We build palletising lines for bag and carton plants. Customers want the line to end with an automatic inline stretch wrapper that also lays a protective sheet on top of each load.

1. Volume: 40 machines a year.
2. Pallets: 1200 x 1000 mm, ISO 6780, travelling with the 1200 side along the line. Goods may overhang to 1200 x 1200 mm. Height with pallet 600 to 2200 mm. Mass up to 2000 kg.
3. Pallets arrive on rollers at 600 mm above the floor and leave straight ahead at that height. Two finished pallets must be able to wait for the fork truck.
4. Rate: 30 pallets an hour with no operator in the cycle. No loose film tail may be left.
5. The film must grip the pallet as well as the goods. The top sheet must hang at least 80 mm over every edge and be held down by the film.
6. Film reels are 500 mm wide and up to 250 mm across. Sheet reels are 1600 mm wide, 280 mm across and weigh 84 kg. Both have 76 mm cores. Reels are changed from the floor, without a ladder.
7. Film must be stretched by at least 150% before it reaches the load.
8. Space: 8.5 m along the line, 4.2 m across it, 4.6 m high. The machine may be anchored to the floor. No single lift during installation may exceed 600 kg.
9. Supply: 400 V three-phase, 6 kW, and air at 6 bar.
10. The hall is dusty, so the control cabinet must reach IP54. An emergency stop must remove motor power and air, and the site's fence must connect to the same circuit.
11. The maker is a sheet-metal and welding shop with a small machine shop. Its mill cannot take pieces as long as the machine is tall, and long cut edges are dressed by hand.

The designer's answer:

## What the largest load demands

- A 1200 x 1200 load has its corners 849 mm from its centre.
- A 2200 mm load on 600 mm rollers ends 2800 mm above the floor.
- On the conveyors, a 1200 mm pallet covers nine rollers at 132 pitch, so each carries 2000 x 9.81 / 9 = 2180 N.
- At 30 an hour, each pallet has 120 s.

## Turn the load or turn the film

| Choice | Option | At the brief's limits | Verdict |
|---|---|---|---|
| Wrapping | Turntable, film on a fixed mast | Corner acceleration at 15 rpm: 1.57² x 0.849 = 2.1 m/s² | Chosen |
| | Film on a rotating arm or ring | Needs about 1.45 m radius, so the sheet dispenser's frame must straddle or clear a 2.9 m circle | Bulkier |
| Film tail | Clamp, welder and cutter on the deck | Keep their position to the load; need power and air through the axis | Chosen |
| | Welder on the floor | Must reach from outside the deck's 947 mm sweep to 616 mm, over 330 mm each cycle | More travel and alignment |
| Sheet draw | Two-stage telescope | Stage moves 1000, grippers 2000; machine is 3.74 m wide | Chosen |
| | Single beam | Tail parks 2 m behind the portal; machine becomes 4.58 m wide | Breaks the 4.2 m limit |

The mast stands on one side of the line and the dispenser's portal on the other. Driven conveyors feed and clear the table. An idle-roller section follows, with an end plate.

## Carrying 2000 kg across a round gap

Rollers are 80 x 2.5 tubes. Bending is 2180 x 1210 / 8 = 330 N m, or 29 MPa. One 10B chain runs over all the heads of a section. A keeper bar 2.5 mm above it stops it from climbing off. Separate loops between neighbours would need 13 chains per conveyor.

The turning deck needs a round clearance, which leaves gaps at its ends. Short rollers on deck and stands fill them. The largest centre distance under the pallet's middle board is 196 mm.

The deck sits on a geared slewing ring, whose open bore takes the slip ring and air union. The base has two 120 x 80 x 6 spines spanning 1748 mm. Even with load and deck taken as a point at mid-span, each sees 11.9 kN x 1.748 / 4 = 5.2 kN m, about 77 MPa.

## Finishing without a loose tail

For the last turn, a spool gathers the web into a rope. The table stops 15° past home, and two jaws clamp the reel's end. A heated head welds the load's end against a raised counter plate, and its hot wire cuts between weld and clamp. The clamp therefore already holds the film for the next pallet.

Raised, the counter plate ends at 700 mm: 27 above the welding pad and 44 below goods on a 144 mm pallet. At the goods' height it would leave them only 8 mm to stray. Parked, it stands at 540 mm and the deck's chain hood at 636. The lowest film edge runs at 642, which still covers 102 mm of the pallet.

## Stretching and lifting the film

Gears of 90 and 30 teeth make the second roller run three times as fast as the first: 200% stretch. A sprung dancer sets the speed. These parts need threading access, so dancer and exit rollers sit in a hinged, locked gate.

The carriage climbs 92 mm/s, or 368 mm per turn. A 500 mm web therefore overlaps by 132, less what it necks in when stretched.

## Laying the sheet

The carriage descends, two grippers draw the sheet 1440 mm and a knife on a rodless cylinder cuts it. The interlock frees the knife at 720 mm of the stage's stroke, read from the draw motor's encoder; at the full 1000 the sheet would be 560 mm too long. The grippers then move on to centre it. Film applied on the way down holds its skirts.

A belt anchored to the carriage doubles the stage's travel. Each gripper presses with 630 x 48 / 219 = 138 N.

## Drives against their loads

Carriage masses are estimates.

| Axis | Need | Available |
|---|---|---|
| Rollers | 2000 x 9.81 x 0.05 x 0.04 = 39 N m, assuming 5% rolling resistance | 80 N m, 11.8 m/min |
| Table | Stop about 600 kg m² within 90° | 92 x 126/20 = 580 N m; at 550 N m it stops in 77° |
| Film lift | 130 kg: 1.3 kN | 88 / 0.038 = 2.3 kN |
| Sheet lift | 289 kg with reel: 2.8 kN | 170 / 0.038 = 4.5 kN |
| Sheet draw | Starting the reel: 45 kg x 0.42 m/s² = 19 N, plus brake drag and the telescope's own inertia | 20 / 0.0255 / 2 = 390 N at the grippers |
| Film clamp | Film pull up to 75 N | 17 / 0.1 = 170 N pinch |

Table and both lifts have spring-applied brakes.

## Forty a year: cut, fold and weld

| Pieces | Material | Process and its effect on shape |
|---|---|---|
| Rails, legs, mast walls, carriage plates | S235 | Laser and brake; folds provide stiffness and screw flanges |
| Table base and deck | S235 tube and plate | Welded, then ring seats milled; 2 mm is left for facing |
| Portal posts | S235 channel, 240 x 70 x 6 | Sawn and drilled; pairs of holes replace milled slots |
| Telescope stage | S235 tube, 40 x 60 x 5 | Welded, then 0.5 mm ground off for the rails |
| Pinion and stretch gears | C45 | Turned and hobbed |
| Swing jaw | Aluminium 6061-T6 | Milled from a block |
| Guide wheels and pads | Acetal | Turned |
| Stretch roller covers | TPU | Sawn from tube |
| Jaw pads and sheet rests | NBR | Cut from sheet |

Welded guides vary, so the fits are adjustable. Set screws position the mast's pads. Eccentric wheels and peeled shims fit the sheet carriage to its posts. Long cut edges within a hand's reach are brushed by hand to a 0.3 mm break.

Gearmotors, slewing ring, slip ring, belts, chains, profile rails, air drives, controls and the sealing head are bought.

## Wiring, assembly and service

The mast is also the cabinet. A trunk separates the lift belt from the electrics, and a door seal, filters and membrane entries close the rest. Cables run under the frames. Energy chains serve both carriages, and the grippers' hoses turn round a sheave on the telescope.

Assembly order:

1. Fit the drive from under the base, then anchor the base; fit ring and slip ring.
2. Add deck, rollers, chain and clamp unit.
3. Fit out the mast, run in the film carriage and set its pads.
4. Level the conveyors to the deck.
5. Stand the posts, lower the sheet carriage between them and fit the head.
6. Tension the belts, lay cables, set limits and wrap a trial load.

For reel changes both carriages rest on their lower buffers. The sheet reel's axis is then at 1070 mm. To thread new film, the carriage goes up 500 mm, where its gate can open fully.

## Check against the brief

| Need | Verdict |
|---|---|
| 40 a year | The processes suit it, with no dedicated forming tools; shop hours per machine are still to be added up |
| 2000 kg | To be tested; of the load path, only the rollers and spines are worked above |
| 1200 x 1200 goods | Missed for goods more than 22 mm off centre: toward the portal, the sheet then hangs less than 102 - 22 = 80 mm over their edge; toward the mast, the raised jaw stands 25 mm outside the load. The line has no side guides to centre it. Before release, the infeed needs side guides that keep each pallet's goods within both limits; the guides' force under 2000 kg and their drag on the roller drive are to be worked out |
| 600 to 2200 mm high | Met: raised grippers clear the tallest load by 246 mm; lowered, they reach 1046 mm above the floor, below the 1200 needed |
| 600 mm line, two waiting pallets | Met: one on the outfeed, one mostly on the idle rollers, short of the end plate |
| 30 an hour | To be tested; the film lift's full stroke up and down takes 2 x 2200 / 92 = 48 s of the 120 |
| No loose tail | Weld and clamp to be tested |
| Film on pallet, sheet overhang | Film: met, 102 mm on the pallet less half its neck-in. Sheet: at least 102 mm over centred goods by its sizes, 80 with goods 22 mm off toward the portal, but its release from the gripper fingers is to be tested |
| Reels, no ladder | Met: film reels up to 250 mm across go in through a 256 mm opening, 960 mm above the floor, and the sheet reel's axis comes down to 1070; the 84 kg reel needs a hoist, and the telescope drawn out over an empty table |
| 150% stretch | Met: 200% |
| Space | Met: 7.51 x 3.74 x 4.10 m; 4.03 m across with the cabinet door open |
| 600 kg lifts | Deck estimated at 430 kg; to be weighed, like the fitted-out mast |
| 6 kW, 6 bar | Power met: motor ratings total 4.7 kW, but deck rollers and sheet draw stand still while the table turns. The other 3.9 kW draw about 3.9 / 0.77 = 5.1 kW with motor and inverter losses, and the 24 V supply 0.3. Air drives are rated for 6 bar; their air consumption is still to be worked out |
| IP54 | To be tested, together with cabinet cooling |
| Emergency stop and fence | Emergency stop met: one safety relay drops both contactors and dumps the air. Fence not yet met: its contacts belong on the same relay, but all nine line glands are taken, so the mast needs another gland and a wired input |

Trade-offs I accept, and what must still change. The model doesn't have these changes yet: it still lacks the lift catches, side guides and fence connection.

- Neither lift has a fall catch. Belts and brakes hold the carriages, hence the reel-change rule. Threading the film is the exception: the raised carriage then hangs on its belt and brake. Before release, each lift needs a catch that holds its carriage without belt or brake whenever the gate or fence is open; the room for it is to be worked out.
- The lane between chain hoods is 1178 mm, so a pallet that is itself 1200 wide cannot pass.
- A full 1200 x 1200 load asks for 80 m/min of film at its corners, and the rollers give 79. For such loads the table is set to 14.5 rpm, which asks for 77. The film then climbs 381 mm per turn and overlaps by 119, less its neck-in.
- The telescope's sag at full reach remains to be measured.
- The knife cylinder hangs on 1.6 mm washers over 9 mm holes. These need checking after running.

design.py (build123d, millimetres) builds the pieces and their assembly, and ends with product, the parts list, where each made piece names the folder of its shop programs. Its other words: bodies: what moves as one, the first standing still; joins: how the copies of a body hold; joints: a tree, each at 0 in the pose drawn; stops: copies that meet at the end of a range; loops: pins that close a linkage; couples: gears, screws, belts and cables; springs: their two ends; cables: drawn only; order: each copy with the way it comes from, and how far; show: about six seconds of the product at work; stands: false if it is held, hung or bolted down; carries: the load of its use; yearly: how many are made in a year; spec: the ratings, loads, sizes and flows of such a product; drives: what moves each axis; tools: tool points with their payload. Part 1 of 7:

FILE: design.py
"""Inline turntable stretch wrapper with top sheet dispenser. x is the flow, the mast stands at -y, the portal at +y."""

import functools
import math
from collections import defaultdict
from contextlib import contextmanager

from build123d import *


# ---------------------------------------------------------------- rollers and conveyors (datum: a section's middle, on the floor)
LINE_Z = 600  # conveying height
ROLLER_D, ROLLER_WALL, AXLE_D = 80, 2.5, 20
AXLE_Z = LINE_Z - ROLLER_D / 2
FRAME_Y, RAIL_T = 630, 4  # outside of the side rails; their sheet
INSIDE_Y = FRAME_Y - RAIL_T
TUBE_GAP, HEAD_GAP = 8, 42  # from a rail to the tube, at a plain end and at a sprocket head
ROLLER_FLOAT = 1  # a roller with its bearings is so much shorter than its axle, which alone takes the screws' pull
BRIDGE_SPAN, STUB_SPAN = 900, 216  # between the brackets of the shorter rollers
RAIL_Z, LOW_RAIL_TOP, HIGH_RAIL_TOP, RAIL_FLANGE, RAIL_HOOD = 380, 588, 622, 66, 40
ROLLER_PITCH, DRIVEN_ROLLERS, IDLE_ROLLERS = 132, 14, 12
SECTION = ROLLER_PITCH * DRIVEN_ROLLERS
SECTION_X = 1938  # from the table's axis
GRAVITY = 1780
GRAVITY_X = SECTION_X + SECTION / 2 + 3 + GRAVITY / 2
ROLLER_XS = [(k - (DRIVEN_ROLLERS - 1) / 2) * ROLLER_PITCH for k in range(DRIVEN_ROLLERS)]
IDLE_XS = [45 - GRAVITY / 2 + k * ROLLER_PITCH for k in range(IDLE_ROLLERS)]
LEG_XS, GRAVITY_LEG_XS = (-487, 696), (-825, 815)
LEG_W, LEG_DEEP, LEG_Z, PAD_T, FOOT_Y = 130, 76, 65, 10, 586
CHAIN_PITCH, CHAIN_ROLLER, SPROCKET_TEETH = 15.875, 10.16, 15  # ISO 606 10B-1
SPROCKET_R, SPROCKET_W, CHAIN_IN = 41.5, 9, 18  # over the teeth; from the rail to the chain's middle
KEEPER_Z = 608  # underside of the bars that keep the chains on their sprockets
DRIVE_X, DRIVE_Z = 530, 292
TENSIONER_Z, TENSIONER_APART = 447, 196  # the idler sprockets; their slots take up 60 of chain
MOTOR_PLATE_IN, MOTOR_PLATE_T = 54, 8  # from the rail to the gearmotor's plate
MOTOR_PLATE_W, MOTOR_WING_H, CHAIN_NOTCH = 184, 80, 160  # its two folded wings bear on the rail beside the chain's notch

# Worm gearmotors inside: centre distance, case, its width, motor, its length, shaft, bolt circle, bolt
WORM_40 = dict(centres=40, case=100, width=76, motor=124, length=250, shaft=18, circle=75, bolt=6)
WORM_50 = dict(centres=50, case=120, width=88, motor=136, length=265, shaft=25, circle=85, bolt=8)
WORM_63 = dict(centres=63, case=144, width=106, motor=164, length=375, shaft=30, circle=95, bolt=8)
STRETCH_SPIGOT, TABLE_SPIGOT = 60, 80  # they centre the two gearmotors that carry a gear

# ---------------------------------------------------------------- turntable (datum: its axis, on the floor)
BASE_Z, BASE_H, BASE_WALL = 260, 60, 5  # middle, height and wall of the outriggers
BASE_TOP, SPINE_H, SPINE_WALL = BASE_Z + BASE_H / 2, 120, 6  # a full pallet off centre stresses the spines to 43 MPa
SPINE_Y, SPINE_W, OUTRIGGER_X, OUTRIGGER_W, OUTRIGGER_END = 410, 80, 445, 120, 854
STAND_X, STAND_Y, STAND_TOP, STAND_FOOT, PLATE_T = 874, 570, 300, 66, 6
TRANSFER_X, TRANSFER_Y = 948, 346  # the stub rollers on the stands
SEAT_T, DECK_RING_T, FACING = 25, 15, 2  # the plates under and over the slewing ring, and what is milled off them after welding
SEAT_Z, SEAT_DS, DECK_RING_DS = BASE_TOP - SEAT_T, (469.9, 550), (490, 540.5, 612)  # register and rim of the seat; bore, register and rim of the deck's ring
RING_Z, RING_H, INNER_H, RING_RACE, RING_BORE, INNER_BOLTS, OUTER_BOLTS = BASE_TOP - FACING, 56, 41, 540, 470, 505, 580
RING_MODULE, RING_TEETH, PINION_TEETH, PINION_ANGLE = 5, 126, 20, 135
PINION_Z, PINION_FACE, PINION_HUB, PINION_BACKLASH = RING_Z + 14, 30, 14, 0.3
SLIP_RING_D, SLIP_RING_L, SLIP_PIN_R = 86, 140, 30
DECK_Z, DECK_T, DECK_X = RING_Z + RING_H + DECK_RING_T - FACING, 10, 703
DECK_TOP, RIB_TOP = DECK_Z + DECK_T, 505
GIRDER_Y, GIRDER_T, RIB_LAP = (STUB_SPAN + PLATE_T) / 2, 8, 400  # two girders run through from end to end, halved into the ribs
DECK_XS = [(k - 5.5) * 121 for k in range(12)]
BRIDGE_X, DECK_STUB_X = 786, 884
BAY_X, BAY_Y = 345, -520  # the bay of the clamp unit
DECK_DRIVE, DECK_TENSIONER = (540, 440), (442, 443)  # x, z
DECK_SLOT, DECK_SLOT_ANGLE = (-33, 16), 58  # the idler's travel takes up 36 of chain, over two links
SENSOR_H, SENSOR_GAP = 40, 4  # all inductive sensors: half of their range lies between face and flag
CHEEK_HOLE, HOSE_HOLE, LEAD_HOLE = (590, 455), (-576, 440), (-576, 400)  # cable ways through the cheeks (x, z) and into the bay (y, z)
HOME_R, HOME_ANGLE, SLOW_DOWN = 440, -40, 90  # the home sensor, whose flag passes outside the pinion, and how far before it the table slows; with a full load at 15 rpm it needs 77 degrees

# ---------------------------------------------------------------- clamp unit on the deck
# The table turns clockwise from above, so the film runs along this side toward +x: load, weld, cut, clamp, reel.
# For the last turn the web is gathered into a rope and laid over the counter plate; the fixed jaw rises just before the rope arrives.
# The table stops past home, with the rope against the fixed jaw and slanting across the swing jaw, which sweeps it into the nip.
ROPE_ZS, OVERRUN = (642, 667), 15  # the rope, and the lowest wrap's edge; parked, all of the unit lies under it
TRAY_Z, TRAY_T, TRAY_Y = 322, 8, (-862, -530)
ROCKER = (-820, 470)  # y, z
ROCKER_POSTS = (-290, -50, 312)  # x of the three brackets
ARM_XS, ARM_REACH, ARM_ANGLE = (-270, -194), 95, -18
CRANK, CRANK_ANGLE, RAM_X, RAM_Y, RAM_LUG_T = 50, 315, -112, -566, 20
CRANK_PIN, KNEE = [(ROCKER[0] + r * math.cos(math.radians(a)), ROCKER[1] + r * math.sin(math.radians(a))) for r, a in ((CRANK, CRANK_ANGLE), (ARM_REACH, ARM_ANGLE))]
HEAD_AT, HEAD_PIVOT, HEAD_EYE = (-195, -654, 580), (-600, 388), (-654, 560)  # two links fold the head back by 41 degrees, to under the rollers' tops
LINK_T, PIVOT_FLANGE, PIVOT_SEAT = 8, 1, 12  # levers that turn on flanged bearings, here and in gate and grippers
JAW_PIVOT, JAW_Y, JAW = (-20, 555), -640, (385, 80, 40)  # x, z; its back; reach, width, thickness
NIP_YS, NIP_ZS = (-668, -622), (ROPE_ZS[0] - 8, ROPE_ZS[1] + 23)
JAW_PAD_T, JAW_SQUEEZE, ACTUATOR_SCREWS = 8, 0.2, ((10, -72), (90, -72))
COUNTER_AT, COUNTER_TOP, WIRE_X = (-190, -616), 700, -135  # middle of the counter plate's face; the hot wire stands between it and the jaws
SLIDE_X, SLIDE_STROKE, JAW_STROKE = -296, 160, 100
SLIDE_DEAD, SLIDER_L, SLIDER_H = 150, 80, 14  # rodless cylinders of 18 bore: length beyond the stroke, carriage
IDLER_D, IDLER_WALL, IDLER_AXLE, BUSH_FLANGE, BUSH_SEAT = 35, 3, 16, 5, (30, 20)  # tubes that turn on bushes, here and in the film carriage

# ---------------------------------------------------------------- mast (datum: the middle of its guide face, on the floor)
MAST_AT = (1255, -1096, 0)
MAST_X, MAST_Y, MAST_Z, WALL_T, ROOF_T = 345, 328, 3390, 4, 12
PLINTH_X, PLINTH_Z = -350, 228
GUIDE, GUIDE_Y, GUIDE_ZS = (70, 50, 5), 240, (280, 3270)  # channel: back, legs, wall
WHEEL_D, WHEEL_W, WHEEL_PIN, GUIDE_PLAY = 60, 30, 16, 0.8  # guide wheels of both lifts, and their play in rolled, coated channel
WHEEL_THROW, WHEEL_COLLAR, PAD_SHIM = 2, 3, 3  # eccentric pins and peeled shims fit the sheet carriage to its posts
WHEEL_Y, WHEEL_WASHER_T = 188, 2.5  # the mast wheels stand on washers, so that the trolley's cheeks clear each welded guide by 4.5
THRUST_PAD_D, MAST_PAD_L, PAD_SCREW, PAD_THREAD = 32, 35, (10, 60), 20  # a set screw moves each mast pad 5 in or out; its length in the pad
BUFFER_H, BUFFER_SEAT, STOP_T, MAST_LUG_L = 40, (46, 50), 20, 56  # the buffers stand upright in the guides, and steel lugs land on them
BELT_T, BELT_PITCH, BELT_TOOTH = 2, 10, 2.5  # AT10: its back, and the teeth that lie in pulleys and clamps
LIFT_CLAMP, CLAMP_SCREWS = (160, 15), 110  # toothed AT10 clamp plates: eight teeth hold each end of a belt
CHAIN_BEND, CHAIN_APART, CHAIN_OUT = 75, 160, 21  # energy chains: radius, between the strands, from a mounting face to their middle
MAST_CHAIN, MAST_CHAIN_Z = (45, MAST_Y + CHAIN_OUT), 1130  # its moving end; the fixed end is at half of the lift
MAST_BELT_X, MAST_BELT_ZS, MAST_BELT_W, MAST_PULLEY_R = -24, (115, 3290), 50, 38
FILM_LIFT, TAKE_UP = 2200, 20  # travel; how far a lift belt's idler can be set
VENT, SCREEN, SCREEN_SIZE, STOP_BUTTON = (175, 2938), (186, 1652), (276, 188), (197, 1308)  # x, z
BUTTON_XS, BUTTON_ZS, BUTTON_HOLE = (120, 197, 274), (1380, 1450, 1520), 22.5  # IEC 60947-5-1
HATCH, HATCH_SIZE = (141, 380), (168, 290)
DOOR_ZS, DOOR_DEEP, DOORWAY_Y, HINGE_ZS = (235, 2640), 22, 280, (410, 1095, 1780, 2465)
LOCK_Y, LOCK_ZS = 255, (440, 1440, 2440)  # three locks hold the door's long edge on its seal
DOOR_SWITCH_Z, EARTH_Z, INLET_Z, SEAL_SQUEEZE = 1650, 1000, 760, 3
CABINET_Z, BELT_TRUNK, CABLE_ENTRY, MOTOR_ENTRY = 244, (80, 30, 3), (62, 239), (250, 0)  # a floor and a trunk round the belt shut the cabinet to IP54
BOARD_X, BOARD_Y, BOARD_ZS, DIN_RAIL_ZS = 40, 265, (650, 2540), (1780, 1180, 880)  # the mounting plate

# ---------------------------------------------------------------- film carriage (datum: the mast's; heights as drawn)
TROLLEY_X, TROLLEY_T, TROLLEY_Y, TROLLEY_WHEEL_ZS = -74, 8, 205, (420, 945)
FLOOR_Z, POST, CARRIAGE_T = 398, 554, 8  # top of the bottom plate; clear height
CEILING_Z = FLOOR_Z + POST
REEL_AT, FILM_REEL_D, FILM_W, CORE_D = (-412, 0), 230, 500, 76
REEL_ROOM, REEL_POST = 256, POST - 4  # for reels to 250 across, on cores to 520 long
FILM_HUB = (POST - FILM_W) / 2
FILM_Z = FLOOR_Z + FILM_HUB
STRETCH_D, STRETCH_MODULE, STRETCH_TEETH = 100, 2, (90, 30, 54)  # slow roller, fast roller, motor
STRETCH_FACE, STRETCH_HUB, STRETCH_BACKLASH, JOURNAL_D, GEAR_BORE = 16, 12, 0.1, 20, 18
STRETCH_X, SLOW_Y = -186, -10
FAST_Y = SLOW_Y + STRETCH_MODULE * sum(STRETCH_TEETH[:2]) / 2
STRETCH_AXES = ((STRETCH_X, SLOW_Y), (STRETCH_X, FAST_Y))
STRETCH_MOTOR_Y = FAST_Y + STRETCH_MODULE * sum(STRETCH_TEETH[1:]) / 2
BEARING_H, BEARING_HOLES, BEARING_SPIGOT, SHELF_Z, SHELF_T = 22, 71, 40, 998, 6
CARRIAGE_POSTS = ((-108, 128), (-262, 215), (-262, -200), (-120, -180), (-150, 255))  # the first two carry idlers
GATE_ZS, GATE_POST, GATE_POSTS, GATE_IDLERS = (363, 1022), 35, ((-420, 300), (-100, 297.5)), ((-330, 318), (-385, 340))
GATE_HINGE, GATE_SWING, GATE_LOCK = (-100, 267), 50, (-310, 245, 977)  # the gate opens for threading; the mouth of its lock
GATE_PLAY, GATE_RELIEF = 2, 1  # the gate hangs on its upper lug: the room over the lower one, and before its post when shut
GATE_STOP_XS, GATE_STOP_Y = (-225, -200), 286  # the nose on which the shut gate's spring arm lands
ROPING_AT, ROPING_STROKE, ROPING_T, SPOOL = (-455.5, 312, 390), 480, 15, (50, 30, 50)  # a spool rides the web's top edge down: rim, waist, length
DANCER_PIVOT, DANCER_REACH, DANCER_SWING, SPRING_X = (-160, 365), 110, 20, -215
BOX, BOX_PLATE_YS = (330, 230, 120), (-110, 232)  # junction boxes of both carriages; the plate behind this one
PCB, PCB_HOLES, PCB_T, PCB_Z = (120, 60), (110, 50), 1.6, 16
SENSOR_PLUGS, SENSOR_PLUG_PITCH, PLUG_Y, SUPPLY_PLUG_X, SIGNAL_PLUG_X = 6, 15, 20, -38, 36  # on the board

# ---------------------------------------------------------------- portal (datum: between the posts' front faces, on the floor)
PORTAL_AT = (0, 1090, 0)
PORTAL_X, PORTAL_POST, POST_ZS = 1020, (240, 70, 6), (382, 3900)  # outside of a post; channel: back, legs, wall
RISER_X, RISER_YS, RISER_Z, RISER_FLANGE, SOLE_T = 1060, (-260, 400), 370, 150, 12
RISER_Y = sum(RISER_YS) / 2
BEAM_YS, BEAM_ZS, END_T, FOOT_T = (-WALL_T, 315), (3828, 4043), 12, 8
SHAFT_Y, SHAFT_Z, SHAFT_D, SHAFT_XS = 207, 3957, 30, (-1082, 898)
PORTAL_BELT_X, PORTAL_BELT_W, PORTAL_PULLEY_R, PORTAL_IDLER_Z = 984, 25, 38, 250
PORTAL_AXLE = RISER_FLANGE - 2 * PLATE_T  # an idler's axle lies between its riser's web and a hanger
# Rows in the posts' backs: hole, distance in a pair, y, and count, pitch and middle. A post is longer than the mill, so each slot is a pair of holes
POST_ROWS = (25, 45, 36, (5, 600, 2340)), (10, 40, 155, (7, 375, 2275))
SHEET_LIFT = (-1550, 450)
SHEET_LIMIT = (80, 2850)  # y, z of the lift's sensor
PORTAL_CHAIN_Y, PORTAL_CHAIN_ZS = 315, (2400, 2950)  # the energy chain stands behind the right post: its fixed and its moving end

# ---------------------------------------------------------------- sheet carriage (datum: the portal's; heights as drawn)
CHEEK_X, CHEEK_T, CHEEK_ZS = 932, 8, (2520, 3215)  # its inner face
CARRIER, CARRIER_Y, CARRIER_ZS = 80, 115, (3005, 3175)  # the two dark beams
SHEET_WHEEL_ZS, SHEET_PAD_Y, SHEET_PAD_ZS = (2620, 3090), 120, (2700, 2930)
SHEET_STOP_ZS, LUG_Z = (2660, 3005), 2850  # the faces that meet the buffers; the belts' clamps
SHEET_REEL, SHEET_REEL_D, SHEET_W, SPINDLE_D = (410, 2620), 280, 1600, 30
SPINDLE_GAP, SADDLE_T, SHEET_HUB, COLLAR_X = 4, 15, 30, 898  # from the spindle's ends to the cheeks; its collars run between the saddles
BRAKE_WASHER_T, REEL_FLOAT = 4, 0.3  # the right collar is set to this play with a feeler
REEL_SPACER = COLLAR_X - SHEET_W // 2 - SHEET_HUB - BRAKE_WASHER_T
ARM_Z, ARM_YS, ARM_W, ARM_SENSOR_YS = 2542, (-1400, 170), 30, (-1270, -320)
ANVIL_Y, ANVIL_Z, SHEET_Z = 215, 2582, 2612  # the yellow bar; the sheet lies over it
KNIFE_BAR_Y, KNIFE_BAR_Z, KNIFE_STROKE, KNIFE_DEAD = 170, 2700, 1660, 200
KNIFE_SCREWS, KNIFE_HOLE, KNIFE_WASHER_T = (4, 560), 9, 1.6  # count and pitch; wide holes under large washers take up 3 of error in the cylinder's threads
REST_XS, REST_L, REST_YS = (-610, -190, 190, 610), 376, (177, 235)  # they carry the sheet to within 5 of the blade and 4 of the fingers
GUSSET_X, GUSSET_Z = 97, 2890  # its inner face, its lower edge
STAGE_YS, STAGE_X, STAGE_Z, STAGE_TUBE = (-310, 1030), 65, 2845, (40, 60, 5)
RAIL_SEAT = 0.5  # ground off the welded stage under each rail
DRAW = 1000  # of the yellow stage; the grippers go twice as far
CUT_AT = 720  # of the stage's travel, where the draw motor's encoder frees the knife
RAIL, BLOCK, BLOCK_H, BLOCK_SCREWS, BLOCKS_APART = 15, (34, 60), 24, 26, 240  # profile rails and carriages, ISO 12090-1 size 15
FIXED_BLOCK_Y, TROLLEY_BLOCK_Y = -150, 850
DRAW_PULLEY_R, DRAW_BELT_W, DRAW_CLAMP, DRAW_IDLER_IN = 25.5, 16, (38, 80, 10), 22
DRAW_BELT_X, DRAW_BELT_YS, DRAW_BELT_Z = 20, (-332, 818), 2933
GUSSET_TIE_YS, GUSSET_TIE_L, GUSSET_TIE_Z = (-190, 770), 120, 2972  # two ties share the loads of the belt and the buffers between the gussets
DRAW_BUFFER, STAGE_STOP_T = (30, 20), 10  # diameter and height of the buffers that end the stage's travel; the plate that meets the rear one
DOUBLER_YS = (-255, 975)  # pulleys of the belt that doubles the travel
DOUBLER_AXLE, DOUBLER_THROW, DOUBLER_KEY = 33, 3, 8  # their eccentric axles tension it: length, throw, hexagon socket
GRIPPER_X, GRIP_BAR_Y, GRIP_BAR_Z = 400, -30, 2680
GRIP_PIVOT_Z, GRIP_LEVER, GRIP_GAP = 2630, (48, 219), 15  # from the pivot to the cylinder and to the pad
GRIP_STROKE = 10  # with the jaw open, the piston stands on its end cap
GRIP_SWING = round(math.degrees(GRIP_GAP / GRIP_LEVER[1]), 1)

# ---------------------------------------------------------------- materials and standards
STEEL, SHAFT_STEEL, ALU, ACETAL, RUBBER = "mild steel S235", "steel C45", "aluminium 6061-T6", "acetal (POM)", "rubber NBR"
GREY, DARK, YELLOW, MID_GREY, RED = "#b4beb6 paint", "#4c4c4b paint", "#ecca06 paint", "#969493 paint", "#5e170c paint"
ZINC, ANODISED, BLACK, BLACK_PLASTIC, GREY_PLASTIC = "zinc steel", "aluminium", "#161616 paint", "black plastic", "#9a9896 plastic"

UP, DOWN, LEFT, RIGHT, FRONT, BACK = (0, 0, 1), (0, 0, -1), (-1, 0, 0), (1, 0, 0), (0, -1, 0), (0, 1, 0)
BOTH = (-1, 1)
CUT = Mode.SUBTRACT

PITCH = {3: 0.5, 4: 0.7, 5: 0.8, 6: 1, 8: 1.25, 10: 1.5, 12: 1.75, 16: 2, 20: 2.5}  # ISO 261, coarse
CLEARANCE = {3: 3.4, 4: 4.5, 5: 5.5, 6: 6.6, 8: 9, 10: 11, 12: 13.5, 16: 17.5}  # ISO 273, medium
CAP_HEAD = {3: (5.5, 2.5), 4: (7, 3), 5: (8.5, 4), 6: (10, 5), 8: (13, 6), 10: (16, 8), 12: (18, 10)}  # ISO 4762: head, key
BUTTON_HEAD = {4: (7.6, 2.5), 5: (9.5, 3), 6: (10.5, 4), 8: (14, 5), 10: (17.5, 6)}  # ISO 7380: head, key
NUT = {4: (7, 3.2), 5: (8, 4.7), 6: (10, 5.2), 8: (13, 6.8), 10: (16, 8.4), 12: (18, 10.8), 20: (30, 18)}  # ISO 4032: flats, height
KEY = {18: (6, 3.5, 2.8), 22: (6, 3.5, 2.8), 25: (8, 4, 3.3), 30: (8, 4, 3.3)}  # DIN 6885: width, depth in the shaft, depth in the hub
REAMED = (6, 8, 12)  # H7, for dowels, plungers and bearings
KEY_GRIP = 0.03  # a shaft's keyway is P9
ANCHOR_HOLE = 18  # for M16 floor anchors
BEND = 1.25  # inside radius of a fold, in thicknesses
EDGE_BREAK = 0.3  # brushed on the cut edges that a hand meets, where a sheet or section is too long for the tumbler

# ---------------------------------------------------------------- the list of pieces
PIECES, MAKERS = {}, {}
HOLES = defaultdict(dict)  # each piece's hole series, placed with its screws: (mouth, way) -> (diameter, depth, tapped)
SUNK = defaultdict(set)  # those of them that stay open to the hand, and are countersunk by the edge break


def cut_edges(sheet):
    """The edges where the two sides of a flat or folded sheet end: round its outline and its openings."""
    faces_at = defaultdict(list)
    for face in sheet.faces():
        for edge in face.edges():
            faces_at[edge].append(face)
    sides, edges = list(sheet.faces().filter_by(GeomType.PLANE).sort_by(SortBy.AREA)[-2:]), []
    for face in sides:
        for edge in face.edges():
            other = next(f for f in faces_at[edge] if f != face)
            if other.normal_at(edge @ 0.5).dot(face.normal_at(edge @ 0.5)) < 0.99:
                edges.append(edge)
            elif other not in sides:
                sides.append(other)
    return edges


def sawn_ends(bar):
    faces = bar.faces().sort_by(Axis.Z)
    return [*faces[0].edges(), *faces[-1].edges()]


def listed(name, build, entry, dressed=None):
    """Enters a piece in the list. Its last features are the breaks on the edges that dressed picks, which it lacks as cut, and the series of holes for its screws."""
    @functools.cache
    def make(as_cut=False):
        if not HOLES[name] and not dressed:
            return build()
        with BuildPart() as piece:
            add(build())
            if dressed and not as_cut:
                chamfer(dressed(piece.part), EDGE_BREAK)
            if HOLES[name]:
                add([screw_hole(*where, *size, where in SUNK[name]) for where, size in HOLES[name].items()], mode=CUT)
        return piece.part
    PIECES[name], MAKERS[name] = entry, make
    return make


def title(build):
    return build.__name__[5:].replace("_", " ").capitalize()


def made(material, finish, dressed=None, **more):
    return lambda build: listed(title(build), build, dict(folder=build.__name__[5:], material=material, finish=finish, **more), dressed)


def bought(name, finish, grams, material="steel", **more):
    return lambda build: listed(title(build), build, dict(bought=name, finish=finish, material=material, grams=grams, **more))


def male(d, start, end, pitch=None):
    return [{"male": True, "d": d, "pitch": pitch or PITCH[d], "from": [0, 0, start], "to": [0, 0, end]}]


# ---------------------------------------------------------------- features
def level(z):
    """Sketch plane (x, y) at a height."""
    return Plane.XY.offset(z)


def side(y):
    """Sketch plane (x, z); it looks toward -y."""
    return Plane.XZ.offset(-y)


def cross(x):
    """Sketch plane (y, z); it looks toward +x."""
    return Plane.YZ.offset(x)


def span(half):
    return -half, half


def grid(us, vs):
    return [(u, v) for u in us for v in vs]


def row(count, pitch, middle=0):
    return [middle + (k - (count - 1) / 2) * pitch for k in range(count)]


def polar(radius, angle, centre=(0, 0)):
    return centre[0] + radius * math.cos(math.radians(angle)), centre[1] + radius * math.sin(math.radians(angle))


def bolt_circle(d, count, centre=(0, 0), start=45):
    return [polar(d / 2, start + 360 * k / count, centre) for k in range(count)]


def block(xs, ys, zs, mode=Mode.ADD):
    with Locations(tuple(sum(ends) / 2 for ends in (xs, ys, zs))):
        Box(*(abs(b - a) for a, b in (xs, ys, zs)), mode=mode)


def rod(d, length, start=(0, 0, 0), way=UP, mode=Mode.ADD):
    with Locations(Plane(start, z_dir=way)):
        Cylinder(d / 2, length, align=(Align.CENTER, Align.CENTER, Align.MIN), mode=mode)


def outline(*corners, mode=Mode.ADD):
    """A polygon in the open sketch; a corner (u, v, r) is rounded."""
    face = Face(Wire.make_polygon([c[:2] for c in corners]))
    for u, v, radius in (c for c in corners if len(c) == 3):
        face = face.fillet_2d(radius, [face.vertices().sort_by_distance((u, v, 0))[0]])
    add(face if face.normal_at().Z > 0 else -face, mode=mode)


def panel(us, vs, radius=0, mode=Mode.ADD):
    """A rectangle in the open sketch, between two pairs of limits."""
    width, height = abs(us[1] - us[0]), abs(vs[1] - vs[0])
    with Locations((sum(us) / 2, sum(vs) / 2)):
        RectangleRounded(width, height, radius, mode=mode) if radius else Rectangle(width, height, mode=mode)


def holes(d, *centres, mode=CUT):
    with Locations(*centres):
        Circle(d / 2, mode=mode)


def slots(length, width, *centres, angle=0):
    with Locations(*centres):
        SlotOverall(length, width, rotation=angle, mode=CUT)


def fold(t, *path):
    """The section of a folded sheet in the open sketch. The metal lies to the left of the path."""
    points = [Vector(p) for p in path]
    lefts = [Vector(0, 0, 1).cross((b - a).normalized()) for a, b in zip(points, points[1:])]
    near, far = [path[0]], [tuple(points[0] + lefts[0] * t)[:2]]
    for point, a, b in zip(points[1:], lefts, lefts[1:]):
        other = point + (a + b) * (t / (1 + a.dot(b)))
        radii = (BEND * t + t, BEND * t)[::1 if a.cross(b).Z > 0 else -1]
        near.append((point.X, point.Y, radii[0]))
        far.append((other.X, other.Y, radii[1]))
    outline(*near, path[-1], tuple(points[-1] + lefts[-1] * t)[:2], *far[::-1])


def turned(*profile):
    """Revolves a profile of (diameter, z) about z."""
    with BuildSketch(Plane.XZ) as half:
        outline(*[(d / 2, z) for d, z in profile])
    revolve(half.sketch, Axis.Z)


def sleeve(d, bore, length, edge=0.5):
    """A ring on z = 0 with all four edges broken."""
    turned((bore + 2 * edge, 0), (d - 2 * edge, 0), (d, edge), (d, length - edge), (d - 2 * edge, length),
           (bore + 2 * edge, length), (bore, length - edge), (bore, edge))


def round_tube(d, wall, length):
    with BuildPart() as tube:
        with BuildSketch():
            Circle(d / 2)
            if wall:
                Circle(d / 2 - wall, mode=CUT)
        extrude(amount=length)
    return tube.part


def coil_spring(sizes):
    return round_tube(sizes["outer"], sizes["wire"], sizes["fitted_length"])


BAR_CHAMFER = 0.5  # the lead-in on axles and shafts


def chamfered_bar(d, length):
    with BuildPart() as bar:
        with BuildSketch():
            Circle(d / 2)
        extrude(amount=length)
        chamfer(bar.edges().filter_by(GeomType.CIRCLE), BAR_CHAMFER)
    return bar.part


def box_tube(w, h, wall, length):
    """Hollow section to EN 10219, along z."""
    with BuildPart() as tube:
        with BuildSketch():
            RectangleRounded(w, h, 2 * wall)
            RectangleRounded(w - 2 * wall, h - 2 * wall, wall, mode=CUT)
        extrude(amount=length)
    return tube.part


def keyed_bore(d, start, length):
    """A bore along z with its DIN 6885 keyway toward +x."""
    width, _, depth = KEY[d]
    rod(d, length, (0, 0, start), mode=CUT)
    block((0, d / 2 + depth), span(width / 2), (start, start + length), CUT)


def gear_teeth(module, teeth, backlash):
    """Involute teeth of 20 degrees in the open sketch, one of them on +x."""
    pitch = module * teeth / 2
    base, root, tip = pitch * math.cos(math.radians(20)), pitch - 1.25 * module, pitch + module
    involute = lambda r: math.tan(math.acos(base / r)) - math.acos(base / r)
    half = lambda r: math.degrees((math.pi * module / 2 - backlash) / (2 * pitch) + involute(pitch) - involute(r))
    foot, step, edges = max(root + 0.3 * module, base), 360 / teeth, []
    blend = math.degrees(0.25 * module / root)  # the hob's rounding at the root
    for middle in (k * step for k in range(teeth)):
        for s in BOTH:
            edges.append(Edge.make_three_point_arc(*[polar(r, middle + s * half(r)) for r in (foot, 0.55 * foot + 0.45 * tip, tip)]))
            edges.append(Edge.make_three_point_arc(*[polar(r, middle + s * (half(foot) + k * blend)) for r, k in ((root, 1), (root + 0.12 * module, 0.58), (foot, 0))]))
        edges.append(Edge.make_three_point_arc(*[polar(tip, middle + s * half(tip)) for s in (-1, 0, 1)]))
        edges.append(Edge.make_three_point_arc(*[polar(root, middle + a) for a in (half(foot) + blend, step / 2, step - half(foot) - blend)]))
    add(Face(Wire(edges)))


def taut(wheels, grow):
    """The straights and arcs of a taut band. Wheels are (u, v, radius), anticlockwise; a negative radius presses from outside."""
    wheels = [(Vector(u, v), r + grow) for u, v, r in wheels]
    runs, edges = [], []
    for (a, ra), (b, rb) in zip(wheels, wheels[1:] + wheels[:1]):
        out = (b - a).normalized().rotate(Axis.Z, -math.degrees(math.acos((ra - rb) / (b - a).length)))
        runs.append((a + out * ra, b + out * rb))
    for (start, end), (onward, _) in zip(runs, runs[1:] + runs[:1]):
        edges += [Edge.make_line(start, end), Edge.make_tangent_arc(end, end - start, onward)]
    return edges


def band(wheels, inner, outer):
    """An endless belt or chain in the open sketch, between two distances from the wheels' circles."""
    add(Face(Wire(taut(wheels, outer))))
    add(Face(Wire(taut(wheels, inner))), mode=CUT)


# ---------------------------------------------------------------- screws and nuts
def screw_shape(standard, d, length):
    with BuildPart() as screw:
        tip = [(0, -length), (0.8 * d, -length), (d, 0.1 * d - length), (d, 0)]
        if standard == "ISO4762":
            (head, key), top = CAP_HEAD[d], d
            turned(*tip, (head, 0), (head, 0.9 * d), (0.9 * head, top), (0, top))
        elif standard == "ISO7380":
            (head, key), top = BUTTON_HEAD[d], 0.55 * d
            turned(*tip, (head, 0), (head, 0.08 * d), (0.9 * head, 0.22 * d), (1.25 * key, top), (0, top))
        else:
            key, top = d / 2, 0
            turned(*tip, (0, 0))
        with BuildSketch(level(top)):
            RegularPolygon(key / 2, 6, major_radius=False)
        extrude(amount=-0.4 * d, mode=CUT)
    return screw.part


def nut_shape(d):
    flats, height = NUT[d]
    with BuildPart() as nut:
        with BuildSketch():
            RegularPolygon(flats / 2, 6, major_radius=False)
            Circle(d / 2, mode=CUT)
        extrude(amount=height)
    return nut.part


# ================================================================ gearmotors
GEARMOTORS = {"Roller motor": dict(WORM_50, neck=30, hand=-1, terminals=1), "Table motor": dict(WORM_63, neck=32, hand=-1, terminals=1, spigot=TABLE_SPIGOT),
              "Film lift motor": dict(WORM_50, neck=30, hand=1, terminals=-1), "Stretch motor": dict(WORM_40, neck=26, hand=-1, terminals=1, spigot=STRETCH_SPIGOT),
              "Sheet lift motor": dict(WORM_63, neck=84, hand=1, terminals=-1), "Draw motor": dict(WORM_40, length=290, neck=66, hand=-1, terminals=-1)}


def motor_socket(centres, case, width, motor, neck, hand, terminals, **_):
    """Mouth of the keyed M23 socket on the terminal box; it looks along +x."""
    return case / 2 + 148, hand * centres + terminals * (motor / 2 + 20), -neck - width / 2


def gearmotor_case(centres, case, width, motor, length, shaft, circle, bolt, neck, hand, terminals, spigot=0):
    """Worm gearmotor. The output flange is z = 0 and looks up; the motor lies along +x, to the side that hand gives."""
    middle, axis_y = -neck - width / 2, hand * centres
    nose, cowl = case / 2 + 20, 0.38 * length
    with BuildPart() as unit:
        with BuildSketch(level(-neck)):
            panel(span(case / 2), (-hand * case / 2, axis_y + hand * 0.3 * case), 14)
        extrude(amount=-width)
        rod(circle + 3 * bolt, neck, way=DOWN)
        rod(0.8 * motor, 20, (case / 2, axis_y, middle), RIGHT)
        with BuildSketch(cross(nose)):
            with Locations((axis_y, middle)):
                Circle(motor / 2 - 9)
                for angle in range(0, 180, 30):
                    Rectangle(motor - 3, 4, rotation=angle + 15)
        extrude(amount=length - cowl)
        rod(motor, cowl, (nose + length - cowl, axis_y, middle), RIGHT)
        chamfer(unit.edges().sort_by(Axis.X)[-1], 9)
        block((nose + 25, nose + 110), (axis_y, axis_y + terminals * (motor / 2 + 36)), (middle - 40, middle + 40))
        rod(23, 18, motor_socket(centres, case, width, motor, neck, hand, terminals), LEFT)
        if spigot:
            turned((0, 0), (spigot - 0.03, 0), (spigot - 0.03, 2.5), (spigot - 1, 3), (0, 3))
        rod(shaft + 10.1, neck + width - 5, (0, 0, 3), DOWN, CUT)
    return unit.part


def gearmotor_shaft(worm, reach, key_length, shoulder=0):
    """Output shaft with its DIN 6885 key."""
    d = worm["shaft"]
    width, _, proud = KEY[d]
    with BuildPart() as shaft:
        turned((0, -60), (d + 10, -60), (d + 10, shoulder), (d - 0.02, shoulder), (d - 0.02, reach - 1), (d - 2, reach), (0, reach))
        block((0, d / 2 + proud - 0.3), span(width / 2), (reach - 2 - key_length, reach - 2))
    return shaft.part


ROLLER_MOTOR = "worm gear motor size 50, 400 V 0.55 kW, 30:1, 47 rpm, 80 N m"


@bought(ROLLER_MOTOR, BLACK, 11000, "aluminium")
def make_roller_motor():
    return gearmotor_case(**GEARMOTORS["Roller motor"])


@bought(ROLLER_MOTOR, "steel", 900)
def make_roller_motor_shaft():
    return gearmotor_shaft(WORM_50, 52, 34)


# ================================================================ rollers
INSERT = "conveyor roller bearing insert 6204 2RS for tube 80 x 2.5"
HEAD_BEARING = "sealed ball bearing 20 x 47 with long inner ring"
TUBE_BORE = ROLLER_D - 2 * ROLLER_WALL


def sprocket_teeth():
    Circle(SPROCKET_R)
    with PolarLocations(CHAIN_PITCH / 2 / math.sin(math.pi / SPROCKET_TEETH) + 5, SPROCKET_TEETH):
        SlotCenterToCenter(10, CHAIN_ROLLER + 0.2, mode=CUT)


def inner_ring(length):
    """The long inner ring of a roller's bearing; the rail ends its float on the axle."""
    bore = AXLE_D + 0.2
    with BuildPart() as ring:
        turned((bore + 1, 0), (28, 0), (28, length - 16), (34, length - 16), (34, length - 6), (28, length - 6), (28, length), (bore + 1, length), (bore, length - 0.5), (bore, 0.5))
    return ring.part


def race(length):
    return [(28.1, length), (28.1, length - 5.9), (34.1, length - 5.9), (34.1, length - 16.1), (28.1, length - 16.1)]


@bought(INSERT, ZINC, 160)
def make_roller_bearing():
    end = TUBE_GAP + 20
    with BuildPart() as cup:
        turned((28.1, TUBE_GAP - 2), (ROLLER_D - 2, TUBE_GAP - 2), (ROLLER_D - 2, TUBE_GAP), (TUBE_BORE + 0.04, TUBE_GAP), (TUBE_BORE + 0.04, end - 1),
               (TUBE_BORE - 2, end), *race(end))
    return cup.part


@bought(INSERT, "steel", 70)
def make_roller_bearing_ring():
    return inner_ring(TUBE_GAP + 20)


HEAD_FACE = CHAIN_IN - SPROCKET_W / 2
HEAD_SEAT = (47, HEAD_FACE + 20)  # diameter and end of the bearing's seat


@bought("weld-in sprocket head 10B-1 z15 for tube 80 x 2.5", ZINC, 520)
def make_sprocket_head():
    end, (seat, floor) = HEAD_GAP + 12, HEAD_SEAT
    with BuildPart() as head:
        with BuildSketch(level(HEAD_FACE)):
            sprocket_teeth()
            Circle(26, mode=CUT)
        extrude(amount=SPROCKET_W)
        turned((seat + 1, HEAD_FACE), (56, HEAD_FACE), (56, HEAD_GAP - 4), (ROLLER_D - 2, HEAD_GAP - 4), (ROLLER_D - 2, HEAD_GAP), (TUBE_BORE - 0.4, HEAD_GAP),
               (TUBE_BORE - 0.4, end - 1), (TUBE_BORE - 2, end), (38, end), (38, floor), (seat, floor), (seat, HEAD_FACE + 0.5))
    return head.part


@bought(HEAD_BEARING, "steel", 80)
def make_head_bearing():
    seat, floor = HEAD_SEAT
    with BuildPart() as outer:
        turned((28.1, HEAD_FACE), (seat + 0.02, HEAD_FACE), (seat + 0.02, floor), *race(floor))
    return outer.part


@bought(HEAD_BEARING, "steel", 80)
def make_head_bearing_ring():
    return inner_ring(HEAD_SEAT[1])


@made(STEEL, ZINC, dressed=sawn_ends)
def make_driven_tube():
    return round_tube(ROLLER_D, ROLLER_WALL, 2 * INSIDE_Y - HEAD_GAP - TUBE_GAP - ROLLER_FLOAT)


@made(STEEL, ZINC, dressed=sawn_ends)
def make_idle_tube():
    return round_tube(ROLLER_D, ROLLER_WALL, 2 * INSIDE_Y - 2 * TUBE_GAP - ROLLER_FLOAT)


@made(STEEL, ZINC)
def make_roller_axle():
    return chamfered_bar(AXLE_D, 2 * INSIDE_Y)


@bought("sprocket 10B-1 z15, bore 25 H7 with keyway", "blackened steel", 480)
def make_drive_sprocket():
    with BuildPart() as sprocket:
        with BuildSketch():
            sprocket_teeth()
        extrude(amount=SPROCKET_W / 2, both=True)
        rod(45, 28, way=DOWN)
        keyed_bore(25, -28, 40)
    return sprocket.part


def roller_chain(wheels):
    """An endless chain about y = 0: its side plates straddle the teeth."""
    with BuildPart() as chain:
        with BuildSketch(side(0)):
            band(wheels, -10, 4)
        extrude(amount=8, both=True)
        with BuildSketch(side(0)):
            band(wheels, -11, 0.05)
        extrude(amount=SPROCKET_W / 2 + 0.05, both=True, mode=CUT)
    return chain.part


@bought("roller chain 10B-1, 254 links", "blackened steel", 3800)
def make_conveyor_chain():
    guides = [(x, TENSIONER_Z, -SPROCKET_R - 4.05) for x in row(2, TENSIONER_APART, DRIVE_X)]
    return roller_chain([(ROLLER_XS[-1], AXLE_Z, SPROCKET_R), (ROLLER_XS[0], AXLE_Z, SPROCKET_R), guides[0], (DRIVE_X, DRIVE_Z, SPROCKET_R), guides[1]])


@made(STEEL, GREY)
def make_chain_keeper():
    return plain_plate(16, HIGH_RAIL_TOP - RAIL_T - KEEPER_Z, SECTION - 60, 0)


CHAIN_IDLER = "idler sprocket 10B-1 z15 with a sealed ball bearing on its hub"


@bought(CHAIN_IDLER, ZINC, 110)
def make_idler_sprocket_hub():
    return idler_hub(CHAIN_IN, CHAIN_IN + 12)


@bought(CHAIN_IDLER, "blackened steel", 260)
def make_idler_sprocket():
    with BuildPart() as sprocket:
        with BuildSketch(level(HEAD_FACE)):
            sprocket_teeth()
        extrude(amount=SPROCKET_W)
        rod(44, 14, (0, 0, CHAIN_IN - 7))
        rod(24.1, 2 * CHAIN_IN, mode=CUT)
        rod(32.1, 10.2, (0, 0, CHAIN_IN - 5.1), mode=CUT)
    return sprocket.part


# ================================================================ conveyor frames
@made(STEEL, GREY, dressed=cut_edges)
def make_chain_rail():
    """The tall side rail, whose hood covers the chain; y = 0 is its outside."""
    with BuildPart() as rail:
        with BuildSketch(cross(0)):
            fold(RAIL_T, (RAIL_HOOD, HIGH_RAIL_TOP), (0, HIGH_RAIL_TOP), (0, RAIL_Z), (RAIL_FLANGE, RAIL_Z))
        extrude(amount=SECTION / 2, both=True)
        with BuildSketch(side(0)):
            with Locations(*grid((-766, -550, *row(2, TENSIONER_APART, DRIVE_X)), [TENSIONER_Z])):
                SlotOverall(70, 11)
        extrude(amount=-RAIL_T, mode=CUT)
        with BuildSketch(level(RAIL_Z)):
            panel(row(2, CHAIN_NOTCH, DRIVE_X), (0, 36))
        extrude(amount=12, mode=CUT)
    return rail.part


def low_rail(length, axle_xs, slot_xs):
    """A side rail with open slots for the axles; y = 0 is its outside."""
    with BuildPart() as rail:
        with BuildSketch(cross(0)):
            fold(RAIL_T, (0, LOW_RAIL_TOP), (0, RAIL_Z), (RAIL_FLANGE, RAIL_Z))
        extrude(amount=length / 2, both=True)
        with BuildSketch(side(0)):
            with Locations(*grid(axle_xs, [AXLE_Z + 20])):
                SlotCenterToCenter(40, 10.5, rotation=90)
            with Locations(*grid(slot_xs, [TENSIONER_Z])):
                SlotOverall(60, 16)
            holes(CLEARANCE[6], *grid(span(length / 2 - 58), row(3, 50, 475)), mode=Mode.ADD)
        extrude(amount=-RAIL_T, mode=CUT)
    return rail.part


@made(STEEL, GREY, dressed=cut_edges)
def make_plain_rail():
    return low_rail(SECTION, ROLLER_XS, (-766, -550, 550, 766))


@made(STEEL, GREY, dressed=cut_edges)
def make_near_gravity_rail():
    return low_rail(GRAVITY, IDLE_XS, (-755, -550, 405, 610))


@made(STEEL, GREY, dressed=cut_edges)
def make_far_gravity_rail():
    return low_rail(GRAVITY, [-x for x in IDLE_XS], (755, 550, -405, -610))


@made(STEEL, GREY, dressed=cut_edges)
def make_end_plate():
    """The ramp that stops the pallet at the end of the line."""
    end = GRAVITY / 2
    with BuildPart() as plate:
        with BuildSketch(side(0)):
            fold(RAIL_T, (end, 520), (end, 642), (IDLE_XS[-1] + 44, 588))
        extrude(amount=INSIDE_Y, both=True)
    return plate.part


@made(STEEL, GREY)
def make_ramp_cheek():
    with BuildPart() as cheek:
        with BuildSketch(side(0)):
            outline((IDLE_XS[-1] + 44, LOW_RAIL_TOP), (GRAVITY / 2, LOW_RAIL_TOP), (GRAVITY / 2, 644, 6), (IDLE_XS[-1] + 44, LOW_RAIL_TOP + 5))
        extrude(amount=RAIL_T)
    return cheek.part


@made(STEEL, GREY, dressed=cut_edges)
def make_sensor_bar():
    return plain_plate(40, 2 * INSIDE_Y - 40, PLATE_T)


@made(STEEL, GREY)
def make_rail_nose():
    """Closes the chain rail toward the table; x = 0 is the rail's end."""
    with BuildPart() as nose:
        with BuildSketch(side(0)):
            outline((0, 560), (0, RAIL_Z), (-45, RAIL_Z), (-12, 288, 6), (64, 288, 6), (64, 380), (8, 470), (8, 560))
        extrude(amount=RAIL_T / 2, both=True)
    return nose.part


@made(STEEL, GREY, dressed=cut_edges)
def make_leg():
    with BuildPart() as leg:
        with BuildSketch(level(LEG_Z)):
            fold(RAIL_T, (-LEG_W / 2, LEG_DEEP), (-LEG_W / 2, 0), (LEG_W / 2, 0), (LEG_W / 2, LEG_DEEP))
        extrude(amount=RAIL_Z - LEG_Z)
        with BuildSketch(side(0)):
            holes(CLEARANCE[6], *grid(span(44), row(3, 85, 230)), mode=Mode.ADD)
        extrude(amount=-RAIL_T, mode=CUT)
    return leg.part


def leg_pad():
    half = LEG_W / 2 - RAIL_T
    with BuildPart() as pad:
        with BuildSketch():
            outline((-half, RAIL_T, 6), (half, RAIL_T, 6), (half, LEG_DEEP), (-half, LEG_DEEP))
        extrude(amount=PAD_T)
    return pad.part


@made(STEEL, GREY)
def make_leg_cap():
    return leg_pad()


@made(STEEL, GREY)
def make_leg_sole():
    return leg_pad()


@made(STEEL, GREY, dressed=cut_edges)
def make_cross_tie():
    with BuildPart() as tie:
        with BuildSketch(side(0)):
            fold(2.5, (LEG_W / 2, RAIL_Z - 40), (LEG_W / 2, RAIL_Z), (-LEG_W / 2, RAIL_Z), (-LEG_W / 2, 205))
        extrude(amount=FRAME_Y - LEG_DEEP, both=True)
    return tie.part


@bought("levelling foot M20 x 110, base 100 with anchor lug", ZINC, 750, threads=male(20, 26, 130))
def make_levelling_foot():
    with BuildPart() as foot:
        with BuildSketch():
            Circle(52)
            panel((-88, 0), span(32), 14)
            holes(ANCHOR_HOLE, (-68, 0))
        extrude(amount=8)
        turned((0, 8), (60, 8), (30, 20), (30, 26), (20, 26), (20, 129), (18, 130), (0, 130))
    return foot.part


@made(STEEL, GREY)
def make_motor_plate():
    half, top, reach = MOTOR_PLATE_W / 2, RAIL_Z - DRIVE_Z, BEND * RAIL_T - MOTOR_PLATE_IN
    with BuildPart() as plate:
        with BuildSketch(level(top)):
            fold(MOTOR_PLATE_T, (half, reach), (half, MOTOR_PLATE_T), (-half, MOTOR_PLATE_T), (-half, reach))
        extrude(amount=-MOTOR_WING_H)
        with BuildSketch(side(0)):
            outline((-65, top), (-65, -65, 15), (65, -65, 15), (65, top))
        extrude(amount=-MOTOR_PLATE_T)
        rod(40, MOTOR_PLATE_T, way=BACK, mode=CUT)
    return plate.part


@made(STEEL, GREY)
def make_drive_guard():
    with BuildPart() as guard:
        with BuildSketch(side(0)):
            top = RAIL_Z - DRIVE_Z - 3
            outline((-185, top), (-180, top - 25, 8), (-58, -76, 12), (98, -76, 4), (98, top))
            holes(11, (0, 0))
        extrude(amount=1.5, both=True)
    return guard.part


@made(STEEL, ZINC)
def make_guard_spacer():
    return round_tube(14, 2.5, MOTOR_PLATE_IN + 1)


# ================================================================ turntable base
PINION_AT = polar(RING_MODULE * (RING_TEETH + PINION_TEETH) / 2, PINION_ANGLE)


@made(STEEL, GREY)
def make_base_spine():
    return box_tube(SPINE_W, SPINE_H, SPINE_WALL, 2 * STAND_X)


@made(STEEL, GREY)
def make_base_crossbar():
    return box_tube(OUTRIGGER_W, BASE_H, BASE_WALL, 2 * SPINE_Y - SPINE_W)


@made(STEEL, GREY)
def make_outrigger():
    return box_tube(OUTRIGGER_W, BASE_H, BASE_WALL, OUTRIGGER_END - SPINE_Y - SPINE_W / 2)


@made(STEEL, GREY)
def make_outrigger_flange():
    with BuildPart() as flange:
        with BuildSketch():
            RectangleRounded(216, 76, 4)
            holes(14, *grid(span(86), [0]))
            holes(8, (0, -18))  # vent
        extrude(amount=PLATE_T)
    return flange.part


@made(STEEL, GREY)
def make_jacking_lug():
    with BuildPart() as lug:
        with BuildSketch():
            RectangleRounded(46, 50, 3)
            holes(14, (0, -4))
        extrude(amount=5, both=True)
    return lug.part

@made(STEEL, GREY, dressed=cut_edges)
def make_table_stand():
    """An arched plate with two anchored feet; x = 0 is its inner face."""
    with BuildPart() as stand:
        with BuildSketch(side(0)):
            fold(PLATE_T, (0, STAND_TOP), (0, 0), (STAND_FOOT, 0))
        extrude(amount=STAND_Y, both=True)
        with BuildSketch(cross(0)):
            outline((-320, -1), (320, -1), (320, 190, 40), (-320, 190, 40))
            holes(50, *grid(span(484), [185]), mode=Mode.ADD)
        extrude(amount=STAND_FOOT, mode=CUT)
        with BuildSketch():
            holes(ANCHOR_HOLE, *grid([45], span(540)), mode=Mode.ADD)
        extrude(amount=PLATE_T, mode=CUT)
    return stand.part


@made(STEEL, GREY, dressed=cut_edges)
def make_transfer_bracket():
    root = STAND_X + PLATE_T - TRANSFER_X
    with BuildPart() as bracket:
        with BuildSketch(side(0)):
            outline((root, 215), (-15, 215, 10), (27, 330, 30), (27, 585, 20), (-27, 585, 20), (-27, 330, 20), (root, 295))
        extrude(amount=PLATE_T)
    return bracket.part


@made(STEEL, GREY)
def make_ring_seat():
    """The slewing ring's seat and register and the gearmotor's bore are cut in one set-up, after welding."""
    with BuildPart() as seat:
        with BuildSketch():
            RectangleRounded(2 * OUTRIGGER_X, 2 * SPINE_Y - SPINE_W, 30)
            holes(SLIP_RING_D + 3, (0, 0))
            holes(TABLE_SPIGOT, PINION_AT)
            holes(120, *bolt_circle(300, 6, start=0))
        extrude(amount=SEAT_T)
        with BuildSketch(level(SEAT_T)):
            Circle(SEAT_DS[1] / 2)
            Circle(SEAT_DS[0] / 2, mode=CUT)
        extrude(amount=-FACING, mode=CUT)
    return seat.part


TABLE_MOTOR = "worm gear motor with brake and encoder, size 63, 400 V 1.1 kW, 15:1, 94 rpm, 92 N m"
SLEWING_RING = "sealed four-point slewing ring bearing 470 x 640 x 56, outside gear m5 z126"
SLIP_RING = "slip ring 12 x 10 A 400 V with rotary air union G1/4, 86 x 180"


@bought(TABLE_MOTOR, BLACK, 21000, "aluminium")
def make_table_motor():
    return gearmotor_case(**GEARMOTORS["Table motor"])


@bought(TABLE_MOTOR, "steel", 1300)
def make_table_motor_shaft():  # the pinion stands on its shoulder
    return gearmotor_shaft(WORM_63, PINION_Z + PINION_FACE + PINION_HUB - SEAT_Z, 40, PINION_Z - SEAT_Z)


def spur_gear(module, teeth, face, hub_d, hub, bore, backlash):
    """Teeth from z = 0, and the hub above them."""
    with BuildPart() as gear:
        with BuildSketch():
            gear_teeth(module, teeth, backlash)
        extrude(amount=face)
        turned((0, face), (hub_d, face), (hub_d, face + hub - 0.5), (hub_d - 1, face + hub), (0, face + hub))
        keyed_bore(bore, 0, face + hub)
    return gear.part


@made(SHAFT_STEEL, "blackened steel")
def make_table_pinion():
    return spur_gear(RING_MODULE, PINION_TEETH, PINION_FACE, 52, PINION_HUB, WORM_63["shaft"], PINION_BACKLASH)


@bought(SLEWING_RING, "steel", 19000)
def make_slewing_inner_ring():
    with BuildPart() as ring:
        turned((RING_BORE, 0), (RING_RACE, 0), (RING_RACE, 20), (RING_RACE + 16, 20), (RING_RACE + 16, 36), (RING_RACE, 36), (RING_RACE, INNER_H), (RING_BORE, INNER_H))
    return ring.part


@bought(SLEWING_RING, "steel", 27000)
def make_slewing_gear_ring():
    with BuildPart() as ring:
        with BuildSketch(level(10)):
            gear_teeth(RING_MODULE, RING_TEETH, PINION_BACKLASH)
            Circle(RING_RACE / 2 + 0.3, mode=CUT)
        extrude(amount=RING_H - 10)
        rod(RING_RACE + 16.6, 16.2, (0, 0, 19.9), mode=CUT)
    return ring.part


@bought(SLIP_RING, ANODISED, 1400, "aluminium")
def make_slip_ring():  # it hangs through the seat, and lifts out through the deck
    with BuildPart() as stator:
        turned((0, -SLIP_RING_L), (SLIP_RING_D - 4, -SLIP_RING_L), (SLIP_RING_D, 2 - SLIP_RING_L), (SLIP_RING_D, 0), (120, 0), (120, 6), (76, 6), (76, 26),
               (50.2, 26), (50.2, 18.2), (62.2, 18.2), (62.2, 7.8), (50.2, 7.8), (50.2, 20 - SLIP_RING_L), (0, 20 - SLIP_RING_L))
    return stator.part


@bought(SLIP_RING, BLACK_PLASTIC, 800, "aluminium")
def make_slip_ring_rotor():
    with BuildPart() as rotor:
        turned((0, 20.2 - SLIP_RING_L), (50, 20.2 - SLIP_RING_L), (50, 8), (62, 8), (62, 18), (50, 18), (50, 26.2), (76, 26.2), (76, 40), (0, 40))
        rod(12, DECK_TOP - BASE_TOP - 28, (SLIP_PIN_R, 0, 40))
    return rotor.part


@made(STEEL, ZINC)
def make_slip_ring_driver():  # it takes the rotor's pin round in a grommet, so that no run-out loads the slip ring
    with BuildPart() as driver:
        with BuildSketch():
            panel((-14, 90), span(16), 6)
            holes(16, (0, 0))
        extrude(amount=PLATE_T)
    return driver.part


def sensor(length, ears):
    """A sensor block on a foot with two ears."""
    with BuildPart() as body:
        with BuildSketch():
            RectangleRounded(length, 24, 3)
        extrude(amount=SENSOR_H)
        with BuildSketch():
            RectangleRounded(ears, 24, 5)
        extrude(amount=4)
    return body.part


@bought("inductive proximity sensor, 24 V PNP, 8 mm range, M12 plug", BLACK_PLASTIC, 60, "PBT-GF30")
def make_proximity_sensor():
    return sensor(26, 68)


@bought("diffuse photocell sensor, 24 V PNP, 2 m range, M12 plug", "#c3cbc4 plastic", 60, "ABS")
def make_photocell():
    return sensor(42, 68)


@bought("diffuse photocell sensor with side lens, 24 V PNP, 2 m range, M12 plug", "#c3cbc4 plastic", 60, "ABS")
def make_side_photocell():
    with BuildPart() as cell:
        add(sensor(42, 68))
        rod(16, 2, (0, -12, 26), FRONT)
    return cell.part


@bought("inductive analogue sensor, 24 V, 0 to 10 V over 8 mm, M12 plug", BLACK_PLASTIC, 60, "PBT-GF30")
def make_dancer_sensor():
    return sensor(26, 68)


@made(STEEL, DARK)
def make_sensor_flag():
    return plain_plate(25, 25, 30, 0)


def cable_bush(hole, length):
    with BuildPart() as bush:
        turned((hole - 4, -length), (hole - 1, -length), (hole + 0.04, 1 - length), (hole + 0.04, 0), (hole + 6, 0), (hole + 5, 2), (hole - 4, 2))
    return bush.part


@bought("push-in grommet for a hole of 16", "black rubber", 2, "rubber")
def make_small_cable_bush():
    return cable_bush(16, 6)


@bought("push-in grommet for a hole of 24", "black rubber", 4, "rubber")
def make_cable_bush():
    return cable_bush(24, 15)


@bought("terminal box 136 x 110 x 190 IP65 with terminals and mounting ears", GREY, 1900)
def make_terminal_box():
    with BuildPart() as box:
        with BuildSketch():
            RectangleRounded(136, 110, 6)
        extrude(amount=190)
        block(span(92), (-10, 30), (0, 4))
    return box.part


@made(STEEL, ZINC)
def make_stub_tube():
    return round_tube(ROLLER_D, ROLLER_WALL, STUB_SPAN - 2 * TUBE_GAP - ROLLER_FLOAT)


@made(STEEL, ZINC)
def make_stub_axle():
    return chamfered_bar(AXLE_D, STUB_SPAN)


# ================================================================ deck
@made(STEEL, GREY, dressed=cut_edges)
def make_deck_plate():
    x, far, near, bay = DECK_X + 8, INSIDE_Y + PLATE_T, -600, BAY_Y - PLATE_T
    with BuildPart() as plate:
        with BuildSketch():
            outline((-x, far, 90), (-x, near, 90), (-BAY_X, near), (-BAY_X, bay), (BAY_X, bay), (BAY_X, near), (x - 150, near, 40), (x, near + 150, 40), (x, far, 90))
            panel((DECK_DRIVE[0] - 360, DECK_DRIVE[0] + 75), (410, 560), 12, CUT)  # for the gearmotor
            for s in BOTH:  # windows
                for ys in (-420, -160), (160, 350):
                    panel((s * 400, s * 650), ys, 40, CUT)
            holes(126, (0, 0), (0, 372))  # slip ring and pinion come out here
        extrude(amount=DECK_T)
    return plate.part


@made(STEEL, GREY)
def make_deck_ring():
    """Welded under the deck, and then faced; its register centres the deck in the gear ring."""
    bore, register, rim = DECK_RING_DS
    with BuildPart() as ring:
        turned((bore, 0), (rim, 0), (rim, DECK_RING_T - FACING), (register, DECK_RING_T - FACING), (register, DECK_RING_T), (bore, DECK_RING_T))
    return ring.part


@made(STEEL, GREY)
def make_deck_girder():
    with BuildPart() as girder:
        with BuildSketch(side(0)):
            panel(span(DECK_X - PLATE_T), (DECK_TOP, RIB_TOP))
            holes(64, *grid(span(55), [442]))
            for s in BOTH:
                panel((s * (BAY_X - 0.2), s * (BAY_X + PLATE_T + 0.2)), (DECK_TOP, RIB_LAP), mode=CUT)
        extrude(amount=GIRDER_T / 2, both=True)
    return girder.part


@made(STEEL, GREY)
def make_home_flag():
    return plain_plate(40, 30, DECK_Z - BASE_TOP - SENSOR_H - SENSOR_GAP, 0)


@made(STEEL, YELLOW, dressed=cut_edges)
def make_deck_chain_side():
    with BuildPart() as plate:
        with BuildSketch(side(0)):
            outline((-DECK_X, 590, 3), (-DECK_X, 460), (90 - DECK_X, DECK_TOP), (DECK_X - 90, DECK_TOP), (DECK_X, 460), (DECK_X, 590, 3))
            holes(110, DECK_DRIVE)
            slots(DECK_SLOT[1] - DECK_SLOT[0] + CLEARANCE[10], CLEARANCE[10], polar(sum(DECK_SLOT) / 2, DECK_SLOT_ANGLE, DECK_TENSIONER), angle=DECK_SLOT_ANGLE)
        extrude(amount=PLATE_T)
    return plate.part


@made(STEEL, YELLOW)
def make_sprocket_lid():
    with BuildPart() as lid:
        with BuildSketch():
            RectangleRounded(156, 124, 40)
        extrude(amount=3)
    return lid.part


def deck_cheek(s):
    with BuildPart() as plate:
        with BuildSketch(side(0)):
            outline((s * BAY_X, 395, 3), (s * (DECK_X - 55), 395), (s * DECK_X, 460), (s * DECK_X, 588, 3), (s * BAY_X, 588, 3))
            holes(24, (s * CHEEK_HOLE[0], CHEEK_HOLE[1]))
            slots(50.5, 10.5, *[(x, AXLE_Z + 20) for x in DECK_XS if s * x > BAY_X], angle=90)
        extrude(amount=PLATE_T)
    return plate.part


@made(STEEL, YELLOW, dressed=cut_edges)
def make_left_deck_cheek():
    return deck_cheek(-1)


@made(STEEL, YELLOW, dressed=cut_edges)
def make_right_deck_cheek():
    return deck_cheek(1)
